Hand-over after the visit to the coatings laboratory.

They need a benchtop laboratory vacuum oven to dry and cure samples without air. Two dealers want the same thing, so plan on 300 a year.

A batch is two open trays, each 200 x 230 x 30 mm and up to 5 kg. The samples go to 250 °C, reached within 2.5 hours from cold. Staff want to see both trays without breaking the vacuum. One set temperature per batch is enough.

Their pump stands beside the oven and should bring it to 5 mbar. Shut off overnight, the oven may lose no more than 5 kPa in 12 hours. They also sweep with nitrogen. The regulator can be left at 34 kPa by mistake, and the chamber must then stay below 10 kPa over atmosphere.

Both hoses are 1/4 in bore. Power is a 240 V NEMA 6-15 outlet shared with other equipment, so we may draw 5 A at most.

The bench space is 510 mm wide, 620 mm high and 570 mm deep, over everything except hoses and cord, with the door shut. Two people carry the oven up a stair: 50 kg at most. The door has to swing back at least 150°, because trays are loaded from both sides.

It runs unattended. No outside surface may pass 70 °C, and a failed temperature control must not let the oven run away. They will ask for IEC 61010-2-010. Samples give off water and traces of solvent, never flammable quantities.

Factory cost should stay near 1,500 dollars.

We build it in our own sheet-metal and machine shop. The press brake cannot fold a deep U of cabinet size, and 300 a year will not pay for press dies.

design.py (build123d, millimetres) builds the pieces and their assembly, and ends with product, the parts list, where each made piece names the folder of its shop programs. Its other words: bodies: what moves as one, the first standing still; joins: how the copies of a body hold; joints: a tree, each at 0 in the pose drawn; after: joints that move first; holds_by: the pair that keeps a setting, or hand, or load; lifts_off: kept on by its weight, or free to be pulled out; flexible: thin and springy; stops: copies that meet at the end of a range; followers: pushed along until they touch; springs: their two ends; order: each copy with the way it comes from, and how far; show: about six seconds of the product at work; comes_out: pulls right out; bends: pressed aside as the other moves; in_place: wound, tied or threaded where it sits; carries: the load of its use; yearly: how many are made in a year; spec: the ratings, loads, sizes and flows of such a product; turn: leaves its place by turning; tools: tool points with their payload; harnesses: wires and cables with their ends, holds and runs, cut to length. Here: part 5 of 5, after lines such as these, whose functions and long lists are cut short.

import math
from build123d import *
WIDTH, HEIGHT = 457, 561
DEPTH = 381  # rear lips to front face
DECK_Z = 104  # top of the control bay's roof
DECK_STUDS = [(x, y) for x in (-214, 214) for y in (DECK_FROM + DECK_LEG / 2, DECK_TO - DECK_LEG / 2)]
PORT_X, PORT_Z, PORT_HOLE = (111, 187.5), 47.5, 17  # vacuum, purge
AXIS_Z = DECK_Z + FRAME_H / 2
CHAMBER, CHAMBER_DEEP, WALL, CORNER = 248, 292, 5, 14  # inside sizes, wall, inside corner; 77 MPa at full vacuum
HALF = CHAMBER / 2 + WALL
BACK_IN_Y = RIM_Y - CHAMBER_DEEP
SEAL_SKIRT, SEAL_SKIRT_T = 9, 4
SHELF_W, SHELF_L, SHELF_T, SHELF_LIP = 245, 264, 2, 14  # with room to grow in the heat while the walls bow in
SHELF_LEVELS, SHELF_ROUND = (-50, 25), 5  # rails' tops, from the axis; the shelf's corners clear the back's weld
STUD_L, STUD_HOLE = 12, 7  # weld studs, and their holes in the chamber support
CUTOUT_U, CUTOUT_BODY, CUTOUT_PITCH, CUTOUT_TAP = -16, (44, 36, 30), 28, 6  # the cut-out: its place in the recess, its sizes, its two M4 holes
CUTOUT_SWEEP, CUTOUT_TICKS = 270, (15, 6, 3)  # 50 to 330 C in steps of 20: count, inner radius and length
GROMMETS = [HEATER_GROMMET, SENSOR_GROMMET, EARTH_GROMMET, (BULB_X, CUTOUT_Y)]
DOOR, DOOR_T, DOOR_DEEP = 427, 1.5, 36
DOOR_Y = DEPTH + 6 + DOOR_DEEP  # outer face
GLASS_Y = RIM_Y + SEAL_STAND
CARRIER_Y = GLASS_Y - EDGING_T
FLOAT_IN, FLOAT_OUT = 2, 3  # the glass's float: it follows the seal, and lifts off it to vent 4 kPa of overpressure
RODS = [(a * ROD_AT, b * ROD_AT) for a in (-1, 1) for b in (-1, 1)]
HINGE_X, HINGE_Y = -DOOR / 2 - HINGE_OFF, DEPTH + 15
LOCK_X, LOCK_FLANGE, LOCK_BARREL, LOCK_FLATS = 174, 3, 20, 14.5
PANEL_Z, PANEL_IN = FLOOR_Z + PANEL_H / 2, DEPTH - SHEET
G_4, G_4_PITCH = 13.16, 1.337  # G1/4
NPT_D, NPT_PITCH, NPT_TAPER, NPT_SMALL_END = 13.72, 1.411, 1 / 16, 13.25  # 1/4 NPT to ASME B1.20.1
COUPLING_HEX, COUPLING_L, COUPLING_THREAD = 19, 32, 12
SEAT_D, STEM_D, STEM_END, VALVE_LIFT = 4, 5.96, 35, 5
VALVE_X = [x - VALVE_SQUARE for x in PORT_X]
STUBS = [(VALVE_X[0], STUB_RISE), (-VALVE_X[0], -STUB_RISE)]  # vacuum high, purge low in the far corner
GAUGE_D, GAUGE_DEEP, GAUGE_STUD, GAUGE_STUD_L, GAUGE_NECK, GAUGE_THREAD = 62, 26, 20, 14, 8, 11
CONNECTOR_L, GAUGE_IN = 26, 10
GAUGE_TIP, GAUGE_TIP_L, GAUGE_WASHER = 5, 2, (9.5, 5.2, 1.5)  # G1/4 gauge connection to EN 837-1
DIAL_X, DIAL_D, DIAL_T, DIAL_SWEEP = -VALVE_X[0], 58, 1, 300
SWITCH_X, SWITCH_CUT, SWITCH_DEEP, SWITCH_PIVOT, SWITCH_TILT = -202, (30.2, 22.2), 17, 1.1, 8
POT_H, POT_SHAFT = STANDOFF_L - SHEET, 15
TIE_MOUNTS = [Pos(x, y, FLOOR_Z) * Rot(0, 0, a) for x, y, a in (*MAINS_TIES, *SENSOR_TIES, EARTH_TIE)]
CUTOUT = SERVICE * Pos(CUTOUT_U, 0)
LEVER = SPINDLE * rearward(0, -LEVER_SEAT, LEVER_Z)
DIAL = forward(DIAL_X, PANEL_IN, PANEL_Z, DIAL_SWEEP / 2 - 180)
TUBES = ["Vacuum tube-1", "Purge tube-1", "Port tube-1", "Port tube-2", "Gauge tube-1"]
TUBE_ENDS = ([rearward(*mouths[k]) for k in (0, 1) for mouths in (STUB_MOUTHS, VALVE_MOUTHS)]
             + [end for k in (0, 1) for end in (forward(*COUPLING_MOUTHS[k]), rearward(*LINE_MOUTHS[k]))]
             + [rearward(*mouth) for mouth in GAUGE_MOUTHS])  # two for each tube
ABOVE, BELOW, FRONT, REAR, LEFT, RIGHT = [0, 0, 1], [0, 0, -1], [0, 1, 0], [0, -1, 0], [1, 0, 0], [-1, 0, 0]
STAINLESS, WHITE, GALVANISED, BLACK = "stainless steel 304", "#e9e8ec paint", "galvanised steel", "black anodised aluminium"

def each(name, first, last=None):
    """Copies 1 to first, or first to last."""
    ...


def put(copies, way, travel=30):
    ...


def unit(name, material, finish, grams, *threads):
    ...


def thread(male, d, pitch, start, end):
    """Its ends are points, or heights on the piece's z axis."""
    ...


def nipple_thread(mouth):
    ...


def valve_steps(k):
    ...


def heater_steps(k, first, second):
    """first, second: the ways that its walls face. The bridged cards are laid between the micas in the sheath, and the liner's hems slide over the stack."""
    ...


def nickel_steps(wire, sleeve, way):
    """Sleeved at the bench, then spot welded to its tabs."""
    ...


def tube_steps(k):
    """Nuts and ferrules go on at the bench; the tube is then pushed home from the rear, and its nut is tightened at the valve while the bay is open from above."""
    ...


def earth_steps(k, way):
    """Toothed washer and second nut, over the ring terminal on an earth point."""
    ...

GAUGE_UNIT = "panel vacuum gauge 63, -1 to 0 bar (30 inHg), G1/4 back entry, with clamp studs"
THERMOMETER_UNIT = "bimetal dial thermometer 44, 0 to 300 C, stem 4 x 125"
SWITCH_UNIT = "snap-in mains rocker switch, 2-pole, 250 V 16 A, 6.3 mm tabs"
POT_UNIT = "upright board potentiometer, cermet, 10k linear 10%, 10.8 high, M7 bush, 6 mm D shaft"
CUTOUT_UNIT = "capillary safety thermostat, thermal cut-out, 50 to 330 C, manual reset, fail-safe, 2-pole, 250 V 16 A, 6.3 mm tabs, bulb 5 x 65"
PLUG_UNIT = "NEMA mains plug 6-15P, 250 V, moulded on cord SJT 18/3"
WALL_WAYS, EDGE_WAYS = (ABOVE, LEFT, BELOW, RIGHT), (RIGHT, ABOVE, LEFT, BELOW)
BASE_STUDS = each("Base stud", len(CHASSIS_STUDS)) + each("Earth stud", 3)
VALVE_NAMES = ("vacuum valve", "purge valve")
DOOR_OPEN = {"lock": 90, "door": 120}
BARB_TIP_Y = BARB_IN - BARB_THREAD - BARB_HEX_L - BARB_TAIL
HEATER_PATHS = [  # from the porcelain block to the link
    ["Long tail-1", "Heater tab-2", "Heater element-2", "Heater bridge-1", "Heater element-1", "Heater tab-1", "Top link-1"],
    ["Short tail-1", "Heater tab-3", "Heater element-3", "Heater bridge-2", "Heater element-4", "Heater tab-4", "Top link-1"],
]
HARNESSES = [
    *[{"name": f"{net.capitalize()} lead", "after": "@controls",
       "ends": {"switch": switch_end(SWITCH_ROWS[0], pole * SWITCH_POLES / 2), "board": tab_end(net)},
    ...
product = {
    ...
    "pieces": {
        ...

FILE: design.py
        "Port coupling": unit("female connector, 1/4 NPT to 6 mm compression, ISO 8434-1 LL, stainless", "stainless steel 316", "stainless steel", 40,
                              nipple_thread(COUPLING_L), thread(False, NPT_D, NPT_PITCH, 0, COUPLING_THREAD)),
        "Gauge connector": unit("female connector, G1/4 to 6 mm compression, ISO 8434-1 LL, stainless", "stainless steel 316", "stainless steel", 22,
                                nipple_thread(CONNECTOR_L), thread(False, G_4, G_4_PITCH, 0, GAUGE_IN + GAUGE_WASHER[2])),
        "Gauge washer": unit("flat gauge washer for G1/4, EN 837-1, 9.5 x 5.2 x 1.5, soft copper", "copper", "copper", 0.7),
        "Gauge case": unit(GAUGE_UNIT, STAINLESS, "stainless steel", 125,
                           thread(True, G_4, G_4_PITCH, -GAUGE_DEEP - GAUGE_NECK, -GAUGE_DEEP - GAUGE_NECK - GAUGE_THREAD),
                           *[thread(True, 4, 0.7, (s * GAUGE_STUD, 0, -GAUGE_DEEP), (s * GAUGE_STUD, 0, -GAUGE_DEEP - GAUGE_STUD_L)) for s in (-1, 1)]),
        "Gauge scale": unit(GAUGE_UNIT, "aluminium", "white paint", 4),
        "Gauge pointer": unit(GAUGE_UNIT, "aluminium", "black paint", 0.2),
        "Gauge window": unit(GAUGE_UNIT, "glass", "clear", 10),
        "Thermometer": unit(THERMOMETER_UNIT, STAINLESS, "stainless steel", 35),
        "Thermometer scale": unit(THERMOMETER_UNIT, "aluminium", "aluminium", 2),
        "Thermometer pointer": unit(THERMOMETER_UNIT, "aluminium", BLACK, 0.1),
        "Thermometer window": unit(THERMOMETER_UNIT, "glass", "clear", 5),
        "Thermocouple": unit("thermocouple type K, mineral insulated 3 x 270, insulated junction, ring lug, seal pot, 600 C", STAINLESS, "stainless steel", 20),
        "Thermal cutout": unit(CUTOUT_UNIT, "ceramic", "white ceramic", 75,
                               *[thread(False, 4, 0.7, (s * CUTOUT_PITCH / 2, 0, 0), (s * CUTOUT_PITCH / 2, 0, -CUTOUT_TAP)) for s in (-1, 1)]),
        "Cutout spindle": unit(CUTOUT_UNIT, "brass", "brass", 3),
        "Cutout capillary": {**unit(CUTOUT_UNIT, STAINLESS, "stainless steel", 3), "flexible": True},
        "Cutout bulb": unit(CUTOUT_UNIT, STAINLESS, "stainless steel", 5),
        "Power switch": unit(SWITCH_UNIT, "pa66", "black plastic", 11.6),
        "Switch rocker": unit(SWITCH_UNIT, "pa66", "black plastic", 3.9),
        "Potentiometer": unit(POT_UNIT, "zinc steel", "zinc steel", 3.4, thread(True, 7, 0.75, POT_H + 0.5, POT_H + 5)),
        "Potentiometer shaft": unit(POT_UNIT, "aluminium", "aluminium", 1.1),
        "Trimmer": unit("cermet trimmer 5k, single turn, 7 x 7, top adjust, three legs at 2.54", "pbt", "blue plastic", 0.4),
        **{f"{name} lamp": unit(f"indicator diode 5 mm, {colour}, 2 V 10 mA, on a 6 mm spacer", "epoxy", f"{colour} plastic", 0.4)
           for name, colour in (("Power", "green"), ("Heat", "red"), ("Safety", "yellow"))},
        "Triac": unit("triac BTA16-600BW, TO-220 insulated, 600 V 16 A, 4 W loss", "epoxy", "black plastic", 2.3),
        "Board tab": unit("solder-in terminal tab 6.3 x 0.8, two legs at 5.08, tinned brass", "brass", "tin", 0.5),
        "Cord bushing": unit("round-headed strain relief bushing for 8 mm cord, 1 mm panel", "pa6", "black plastic", 2.1),
        "Grommet": unit("silicone grommet for a 12 mm hole, 12 x 8, 1.2 mm panel", "silicone", "black rubber", 0.8),
        "Tie mount": unit("self-adhesive cable tie mount 19 x 19", "pa66", "white plastic", 0.8),
        "Mains plug": unit(PLUG_UNIT, "pvc", "black plastic", 22),
        "Plug pins": unit(PLUG_UNIT, "brass", "brass", 7),
    },
    "bodies": {
        "cabinet": ["Base-1"],
        "door": ["Door pan-1", "Door liner-1", *each("Liner screw", 6), "Window bezel-1", "Door handle-1", "Lock plate-1", "Lock bush-1", "Lock nut-1", "Wave washer-1",
                 "Door stile-1", *each("Stile screw", 2), *each("Hinge leaf", 2), *each("Hinge bush", 2), "Outer pane-1", "Bezel spacer-1", *each("Bezel screw", 8), "Door buffer-1",
                 *[c for name in ("Pane edging", "Handle screw", "Door stud", "Guide rod", "Glass spring", "Rod washer", "Rod screw", "Leaf screw") for c in each(name, 4)]],
        "glass": ["Glass carrier-1", "Door glass-1", *each("Glass edging", 4), *each("Glass retainer", 4), *each("Retainer screw", 8), *each("Retainer nut", 8)],
        "lock": ["Lock spindle-1", "Lock lever-1", "Lock cam-1", "Stop pin-1", "Cam pin-1"],
        **{name: [f"Valve stem-{k}", f"Knob-{k}", f"Knob screw-{k}"] for k, name in enumerate(VALVE_NAMES, 1)},
        "dial": ["Potentiometer shaft-1", "Knob-3", "Knob screw-3"],
        "rocker": ["Switch rocker-1"],
        "limit": ["Cutout spindle-1"],
        "gauge hand": ["Gauge pointer-1"],  # the thermometer's pointer turns too, with the heat
        "lower shelf": ["Shelf-1"],
        "upper shelf": ["Shelf-2"],
    },
    "joins": [
        # The lock's lever and nut, the guide rods, the knobs' screws and the machine screws of collar, door, hinges and keeper are set with thread locker for 230 C
        *[[c, "Base-1", "glue"] for c in each("Pad", 4) + each("Tie mount", len(TIE_MOUNTS))],
        *[[f"Thread tape-{k}", f"Hose barb-{k}", "linked"] for k in (1, 2)],  # wound on the whole thread
        *[[c, "Base-1", "press"] for c in BASE_STUDS],
        *[[c, "Control panel-1", "press"] for c in each("Standoff", 4)],
        *[[c, "Door pan-1", "press"] for c in each("Door stud", 4)],
        *[[c, "Shell top-1", "weld"] for c in ("Shell left-1", "Shell right-1")],  # spot welds
        *[[c, "Rear panel-1", "glue"] for c in ("Rating label-1", *each("Port label", 2))],
        *[[c, "Deck-1", "snap"] for c in each("Grommet", len(GROMMETS))],
        ["Cord bushing-1", "Rear panel-1", "snap"],
        ["Power switch-1", "Control panel-1", "snap"],
        ["Chamber half-1", "Chamber half-2", "weld"],  # TIG from both sides, fused through; dressed flush under heaters and seal
        *[["Chamber back-1", half, "weld"] for half in each("Chamber half", 2)],  # TIG, all round, inside and outside
        *[[c, f"Chamber half-{k // 2 + 1}", "weld"] for k, c in enumerate(each("Chamber collar", 4))],  # TIG, behind each arm
        ["Thermometer post-1", "Chamber half-1", "weld"],
        *[[c, f"Chamber half-{k // 4 + 1}", "weld"] for k, c in enumerate(each("Shelf rail", 8))],
        *[[c, "Chamber back-1", "weld"] for c in each("Chamber stub", 2)],
        *[[c, "Chamber back-1", "weld"] for c in each("Back stud", 2)],  # stud welds
        ["Chamber earth stud-1", "Chamber support-1", "weld"],  # stud weld
        ["Shell earth stud-1", "Shell right-1", "weld"],  # stud weld
        *[[c, "Chamber half-2", "weld"] for c in ("Sensor stud-1", "Cutout stud-1")],  # stud welds
        *[[a, b, "weld"] for path in HEATER_PATHS for a, b in zip(path, path[1:])],  # spot welds
        *[[c, f"Chamber half-{k // 12 + 1}", "weld"] for k, c in enumerate(each("Brace stud", 24))],  # stud welds
        *[[c, f"Chamber collar-{k // 2 + 1}", "weld"] for k, c in enumerate(each("Collar nut", 8))],  # projection welds
        *[["Door seal-1", half, "glue"] for half in each("Chamber half", 2)],  # red silicone adhesive for 300 C
        *[[c, "Port bracket-1", "weld"] for c in each("Port coupling", 2)],  # TIG
        *[[f"Ferrule-{k + 1}", TUBES[k // 2], "crimp"] for k in range(len(TUBE_ENDS))],  # swaged on as their nuts are tightened
        *[[f"Hinge {a}-{k}", f"Hinge {b}-{k}", "press"] for k in (1, 2) for a, b in (("pin", "block"), ("bush", "leaf"))],
        *[[c, "Door glass-1", "glue"] for c in each("Glass edging", 4)],  # red silicone adhesive for 300 C
        *[[c, "Outer pane-1", "glue"] for c in each("Pane edging", 4)],
        ["Door buffer-1", "Door pan-1", "glue"],
        ["Gauge window-1", "Gauge case-1", "crimp"],
        ["Keeper pin-1", "Keeper-1", "press"],
        ["Stop pin-1", "Lock spindle-1", "press"],
        *[["Cam pin-1", c, "press"] for c in ("Lock spindle-1", "Lock cam-1")],
        *[[c, "Control board-1", "solder"] for c in ("Potentiometer-1", "Trimmer-1", "Power lamp-1", "Heat lamp-1", "Safety lamp-1", "Triac-1", *each("Board tab", 4))],
    ],
    "joints": [
        {"name": "door", "type": "hinge", "on": "cabinet", "moves": "door", "at": [HINGE_X, HINGE_Y, AXIS_Z], "axis": ABOVE, "range": [0, 180],
         "after": {"lock": 90}, "lifts_off": True, "holds_by": "hand"},
        {"name": "lock", "type": "hinge", "on": "door", "moves": "lock", "at": [LOCK_X, DOOR_Y, AXIS_Z], "axis": FRONT, "range": [0, 90],
         "holds_by": ["Wave washer-1", "Lock spindle-1"]},
        {"name": "glass", "type": "slide", "on": "door", "moves": "glass", "at": [0, GLASS_Y, AXIS_Z], "axis": FRONT, "range": [-FLOAT_IN, FLOAT_OUT]},
        *[{"name": name, "type": "screw", "on": "cabinet", "moves": name, "at": [VALVE_X[k], DEPTH, PANEL_Z], "axis": FRONT, "pitch": 1,
           "range": [0, 360 * VALVE_LIFT], "holds_by": [f"Valve packing-{k + 1}", f"Valve stem-{k + 1}"]} for k, name in enumerate(VALVE_NAMES)],
        {"name": "dial", "type": "hinge", "on": "cabinet", "moves": "dial", "at": [DIAL_X, DEPTH, PANEL_Z], "axis": REAR, "range": [0, DIAL_SWEEP],
         "holds_by": ["Potentiometer-1", "Potentiometer shaft-1"]},
        {"name": "power", "type": "hinge", "on": "cabinet", "moves": "rocker", "at": [SWITCH_X, DEPTH + SWITCH_PIVOT, PANEL_Z], "axis": LEFT, "range": [0, 2 * SWITCH_TILT],
         "holds_by": ["Power switch-1", "Switch rocker-1"]},
        {"name": "limit", "type": "hinge", "on": "cabinet", "moves": "limit", "at": [*CUTOUT.position], "axis": RIGHT, "range": [0, CUTOUT_SWEEP],
         "holds_by": ["Thermal cutout-1", "Cutout spindle-1"]},
        {"name": "gauge", "type": "hinge", "on": "cabinet", "moves": "gauge hand", "at": [0, DEPTH, PANEL_Z], "axis": FRONT, "range": [0, 270], "holds_by": "load"},
        *[{"name": name, "type": "slide", "on": "cabinet", "moves": name, "at": [0, BACK_IN_Y + SHELF_L / 2, AXIS_Z + z], "axis": FRONT,
           "range": [0, CHAMBER_DEEP + 8], "after": DOOR_OPEN, "comes_out": True} for name, z in zip(("lower shelf", "upper shelf"), SHELF_LEVELS)],
    ],
    "stops": [
        {"joint": "door", "at": 180, "between": ["Door buffer-1", "Shell right-1"]},
        *[{"joint": "lock", "at": a, "between": ["Stop pin-1", "Lock bush-1"]} for a in (0, 90)],
        {"joint": "glass", "at": -FLOAT_IN, "between": ["Glass carrier-1", "Rod washer-1"]},
        {"joint": "glass", "at": FLOAT_OUT, "between": ["Glass carrier-1", "Guide rod-1"]},
        *[{"joint": name, "at": 0, "between": [f"Valve stem-{k}", f"Valve body-{k}"]} for k, name in enumerate(VALVE_NAMES, 1)],
        *[{"joint": name, "at": 360 * VALVE_LIFT, "between": [f"Valve stem-{k}", f"Gland ring-{2 * k - 1}"]} for k, name in enumerate(VALVE_NAMES, 1)],
        *[{"joint": name, "at": 0, "between": [f"Shelf-{k}", "Chamber back-1"]} for k, name in enumerate(("lower shelf", "upper shelf"), 1)],
    ],
    "followers": [{"joint": "glass", "between": ["Door glass-1", "Door seal-1"], "toward": -1}],
    "bends": [["Door seal-1", "Door glass-1"]],
    "springs": [{"copy": c, "from": ["door", [x, DOOR_Y - DOOR_T, AXIS_Z + z]], "to": ["glass", [x, CARRIER_Y, AXIS_Z + z]]} for c, (x, z) in zip(each("Glass spring", 4), RODS)],
    "tools": [{"on": c, "at": [0, BACK_IN_Y + SHELF_L / 2, AXIS_Z + z + SHELF_T], "payload_kg": 5} for c, z in zip(each("Shelf", 2), SHELF_LEVELS)],
    "carries": [{"on": [c], "newtons": 50} for c in each("Shelf", 2)],
    "harnesses": HARNESSES,
    "order": [
        {"group": "base", "steps": [
            {"put": ["Base-1"]}, put(BASE_STUDS, BELOW), put(each("Pad", 4), BELOW),
            put(each("Tie mount", len(TIE_MOUNTS)) + ["Earth nut-1", "Earth nut-3", "Earth nut-5"], ABOVE),
            {"group": "recess", "steps": [
                {"put": ["Service recess-1"]}, put(each("Fuse holder", 2), RIGHT, 60), put(each("Holder nut", 2), LEFT, 45),
                put(each("Fuse", 2), RIGHT, 45), put(each("Fuse carrier", 2), RIGHT),
                put(["Thermal cutout-1", "Cutout spindle-1"], LEFT), put(each("Cutout screw", 2), RIGHT)]},
            put("@recess", ABOVE), *[{"put": each(name, 8, 9), "path": [[0, 0, 22], [-40, 0, 0]]} for name in ("Base washer", "Base nut")]]},
        {"put": ["@base"]},
        {"group": "controls", "steps": [
            {"put": ["Control panel-1"]}, put(each("Standoff", 4), FRONT),
            valve_steps(1), put("@valve 1", REAR, 70), valve_steps(2), put("@valve 2", REAR, 70),
            put(each("Valve panel nut", 2), FRONT, 45), put(each("Packing nut", 2), FRONT, 45),
            put(["Gauge case-1", "Gauge scale-1", "Gauge pointer-1", "Gauge window-1"], FRONT, 60),
            put("Gauge clamp-1", REAR, 60), put(each("Thumb nut", 2), REAR), put("Gauge washer-1", REAR), put("Gauge connector-1", REAR),
            *tube_steps(4),
            put(["Power switch-1", "Switch rocker-1"], FRONT, 40),
            {"group": "controller", "steps": [
                {"put": ["Control board-1"]}, put(each("Board tab", 4), REAR),
                {"group": "cooled triac", "steps": [{"put": ["Heat sink-1"]}, put("Triac-1", LEFT), put("Triac washer-1", LEFT), put("Triac screw-1", LEFT)]},
                put("@cooled triac", REAR), put(each("Sink screw", 2), FRONT),
                put(["Potentiometer-1", "Potentiometer shaft-1"], FRONT), put(["Trimmer-1", "Power lamp-1", "Heat lamp-1", "Safety lamp-1"], FRONT)]},
            put("@controller", REAR, 100), put(each("Board screw", 4), REAR),
            put("Dial plate-1", FRONT), put("Potentiometer nut-1", FRONT), put(each("Knob", 3), FRONT),
            put(each("Knob screw", 2), ABOVE), put("Knob screw-3", [*Plane(DIAL).y_dir])]},
        put("@controls", ABOVE, 60), *[{"put": each(name, 5, 7), "path": [[0, 0, 9], [0, -130, 0]]} for name in ("Base washer", "Base nut")],
        *tube_steps(0), *tube_steps(1), *tube_steps(2), *tube_steps(3),
        {"group": "ports", "steps": [{"put": ["Port bracket-1"]}, put(each("Port coupling", 2), FRONT)]}, put("@ports", REAR, 40),
        {"group": "deck", "steps": [{"put": ["Deck-1"]}, put(each("Grommet", len(GROMMETS)), ABOVE)]},
        {"put": ["@deck"], "path": [[0, 0, DECK_Z], [0, DEPTH, 0]]},
        *[{"put": [f"{name}-{k}"], "path": [[0, 0, 22], [0, math.copysign(30, DEPTH / 2 - y), 0], [math.copysign(40, x), 0, 0]]}
          for k, (x, y) in enumerate(DECK_STUDS, 1) for name in ("Base washer", "Base nut")],
        {"group": "chamber", "steps": [
            {"put": ["Chamber half-1"]}, put(each("Shelf rail", 4), RIGHT, 150),
            {"group": "right half", "steps": [{"put": ["Chamber half-2"]}, put(each("Shelf rail", 5, 8), LEFT, 150)]},
            put("@right half", RIGHT), put("Thermometer post-1", FRONT, 60),
            {"group": "back wall", "steps": [{"put": ["Chamber back-1"]}, put(each("Chamber stub", 2) + each("Back stud", 2), REAR)]},
            put("@back wall", REAR),
            *[put(each("Brace stud", 6 * k + 1, 6 * k + 6), way, 70) for k, way in enumerate(WALL_WAYS)],
            put("Sensor stud-1", BELOW), put("Sensor nut-1", BELOW), put("Cutout stud-1", RIGHT), put("Cutout nut-1", RIGHT),
            *[step for k, way in enumerate(WALL_WAYS, 1) for step in (
                {"group": f"collar {k}", "steps": [{"put": [f"Chamber collar-{k}"]}, put(each("Collar nut", 2 * k - 1, 2 * k), REAR)]}, put(f"@collar {k}", way))],
            *heater_steps(1, ABOVE, RIGHT), *heater_steps(2, BELOW, LEFT),
            *[put(each("Heater brace", 2 * k + 1, 2 * k + 2), way, 70) for k, way in enumerate(WALL_WAYS)],
            *[put(each(name, 6 * k + 1, 6 * k + 6), way, 70) for k, way in enumerate(WALL_WAYS) for name in ("Brace washer", "Brace nut")],
            {"group": "support", "steps": [{"put": ["Chamber support-1"]}, put("Chamber earth stud-1", REAR), put("Earth nut-7", REAR)]},
            put("Front insulation-1", REAR, 320), put("@support", REAR), put(each("Back washer", 2), REAR), put(each("Back nut", 2), REAR),
            *nickel_steps("Top link-1", "Top sleeve-1", REAR),
            *nickel_steps("Long tail-1", "Long sleeve-1", REAR), *nickel_steps("Short tail-1", "Short sleeve-1", REAR),
            put(["Terminal block-1", *each("Block terminal", 2)], BELOW, 60), put("Terminal block screw-1", REAR),
            {"put": ["Thermocouple-1"], "path": [[0, 0, -6], [0, -170, 0]]}, put("Sensor washer-1", BELOW), put("Sensor nut-2", BELOW),
            put("Sensor clip-1", REAR), put("Clip screw-1", REAR),
            put("Collar gasket-1", FRONT), put("Bottom insulation-1", BELOW, 120), put("Front frame-1", FRONT, 60),
            put(each("Collar bush", 8), FRONT), put(each("Collar screw", 8), FRONT)]},
        put("@chamber", FRONT, 420),  # its stubs slide onto the tubes' ends
        put(each("Frame screw", 2), ABOVE), put(each("Support screw", 2), ABOVE), *earth_steps(1, ABOVE), *earth_steps(3, REAR),
        # The cut-out's bulb is led up through its grommet on the soft capillary, and pushed into its clip
        {"group": "bulb", "steps": [{"put": ["Bulb clip-1"]}, put("Cutout bulb-1", REAR, 70)]},
        put("@bulb", RIGHT), put("Cutout washer-1", RIGHT), put("Cutout nut-2", RIGHT), {"put": ["Cutout capillary-1"], "in_place": "threaded"},
        put(["Hinge bar-1", "Keeper bar-1"], REAR),
        *[step for k in (1, 2) for step in (
            {"group": f"hinge {k}", "steps": [{"put": [f"Hinge block-{k}"]}, put(f"Hinge pin-{k}", ABOVE)]}, put(f"@hinge {k}", FRONT))],
        {"group": "keeper", "steps": [{"put": ["Keeper-1"]}, put("Keeper pin-1", RIGHT)]}, put("@keeper", FRONT),
        put(each("Block screw", 4) + each("Keeper screw", 2), FRONT, 45),
        put("Door seal-1", FRONT),
        put(["Thermometer-1", "Thermometer scale-1", "Thermometer pointer-1", "Thermometer window-1"], FRONT, 160),
        put("Thumb screw-1", BELOW), put(each("Shelf", 2), FRONT, 310),

        {"group": "door", "steps": [
            {"put": ["Door pan-1"]}, put(each("Door stud", 4), FRONT),
            {"group": "pane", "steps": [{"put": ["Outer pane-1"]}, *[put(c, way) for c, way in zip(each("Pane edging", 4), EDGE_WAYS)]]},
            put("Bezel spacer-1", FRONT), put("@pane", FRONT), put("Window bezel-1", FRONT), put(each("Bezel screw", 8), FRONT), put("Door buffer-1", RIGHT),
            put("Door stile-1", REAR), put("Stile screw-1", ABOVE), put("Stile screw-2", BELOW),
            put(each("Hinge leaf", 2), RIGHT), put(each("Leaf screw", 4), LEFT), put(each("Hinge bush", 2), BELOW),
            put("Lock plate-1", FRONT), put("Lock bush-1", FRONT), put("Lock nut-1", REAR, 40), put("Wave washer-1", FRONT),
            put("Lock spindle-1", FRONT, 50), put("Stop pin-1", LEFT, 15), put("Lock cam-1", REAR), put("Cam pin-1", RIGHT),
            put("Lock lever-1", [*Plane(LEVER).z_dir]), put("Door handle-1", FRONT), put(each("Handle screw", 4), REAR, 50),
            put(each("Guide rod", 4), REAR, 40), put(each("Glass spring", 4), REAR, 40),
            {"group": "window", "steps": [
                {"put": ["Door glass-1"]}, *[put(c, way) for c, way in zip(each("Glass edging", 4), EDGE_WAYS)],
                put("Glass carrier-1", REAR), put(each("Glass retainer", 4), FRONT),
                put(each("Retainer screw", 8), REAR), put(each("Retainer nut", 8), FRONT)]},
            put("@window", REAR, 50), put(each("Rod washer", 4), REAR), put(each("Rod screw", 4), REAR),
            put("Door liner-1", REAR), *[put(each("Liner screw", 2 * k + 1, 2 * k + 2), way) for k, way in enumerate((LEFT, ABOVE, BELOW))]]},
        {"put": ["@door"], "turn": {"at": [HINGE_X, HINGE_Y, AXIS_Z], "axis": ABOVE, "angle": 90}, "path": [[0, 0, 25], [0, 60, 0]]},  # hung open and unlocked, then shut
        put("Top insulation-1", ABOVE, 120), put("Left insulation-1", LEFT, 120), put("Right insulation-1", RIGHT, 120),
        put("Back insulation-1", REAR, 120), put("Slit insulation-1", REAR, 100), put("Rear insulation-1", REAR, 60),
        {"group": "shell", "steps": [{"put": ["Shell top-1"]}, put(["Shell left-1", "Shell right-1"], BELOW), put("Shell earth stud-1", FRONT), put("Earth nut-9", FRONT)]},
        {"put": ["@shell"], "path": [[0, -16, 0], [0, 0, HEIGHT]]}, put(each("Shell screw", 6), LEFT), put(each("Shell screw", 7, 12), RIGHT),
        *earth_steps(0, ABOVE), *earth_steps(2, ABOVE), *[{"put": [c], "path": [[0, STUD_L, 0], [30, 0, 0], [0, -40, 0]]} for c in ("Earth washer-5", "Earth nut-10")],
        put("Rear panel-1", REAR), put("Cord bushing-1", REAR), put(each("Rear screw", 9) + each("Port screw", 2), REAR),
        *[step for k in (1, 2) for step in (
            {"group": f"barb {k}", "steps": [{"put": [f"Hose barb-{k}"]}, {"put": [f"Thread tape-{k}"], "in_place": "wound"}]}, put(f"@barb {k}", REAR))],
        put(["Rating label-1", *each("Port label", 2)], REAR),
        put(["Mains plug-1", "Plug pins-1"], ABOVE),  # comes moulded on the cord, whose other end goes through the rear panel before it is connected
    ],
    "show": [
        {"move": {"lock": 90}, "seconds": 0.4},
        {"move": {"door": 150}, "seconds": 1.0},
        {"move": {"lower shelf": 120, "upper shelf": 70}, "seconds": 0.6},
        {"move": {"lower shelf": 0, "upper shelf": 0}, "seconds": 0.6},
        {"move": {"door": 0}, "seconds": 1.0},
        {"move": {"lock": 0}, "seconds": 0.4},
        {"move": {"vacuum valve": 360 * VALVE_LIFT, "gauge": 265}, "seconds": 1.0},
        {"move": {"power": 2 * SWITCH_TILT, "dial": 210}, "seconds": 0.6},
        {"light": True, "seconds": 0.4},
        {"move": {"vacuum valve": 0, "purge valve": 720, "gauge": 0}, "seconds": 1.0},
    ],
    "spec": {
        "grams": 40800,
        "size": [WIDTH, None, HEIGHT],
        "volts": 240, "watts": 1000, "range_c": [35, 280], "bake_c": 280, "mbar": 1,
        "hot": {c: 370 for c in each("Heater element", 4)},  # at the end of a warm-up to full dial, an estimate
        "vacuum": [*each("Chamber half", 2), "Chamber back-1", *each("Chamber stub", 2), "Door seal-1", "Door glass-1"],
        "wetted": [*TUBES, *[c for name in ("Hose barb", "Port coupling", "Valve body", "Valve stem", "Valve packing", "Shelf") for c in each(name, 2)]],
        "loads": [{"in": "Chamber half-1", "bar": -1}],
        "meets": ["air", "nitrogen", "argon", "water vapour"],
        "mates": [[c, "1/4 NPT"] for c in each("Port coupling", 2)] + [[c, "hose 6.35 bore"] for c in each("Hose barb", 2)],
        "flows": [*[{"of": gas, "bar": bar, "in": [PORT_X[k], BARB_TIP_Y + 2, PORT_Z], "out": [STUBS[k][0], BACK_IN_Y - 2, AXIS_Z + STUBS[k][1]],
                     "open": {VALVE_NAMES[k]: 360 * VALVE_LIFT}, "shut": {VALVE_NAMES[k]: 0}, "bore": 2} for k, (gas, bar) in enumerate((("air", -1), ("nitrogen", 0.34)))],
                  {"of": "nitrogen", "bar": 0.04, "in": [0, GLASS_Y - 3, AXIS_Z - HALF + 10], "out": [0, GLASS_Y - 3, AXIS_Z - HALF - SEAL_SKIRT_T - 1],
                   "open": {"glass": FLOAT_OUT}, "shut": {"glass": 0}}],  # the sprung glass is the relief valve
    },
}
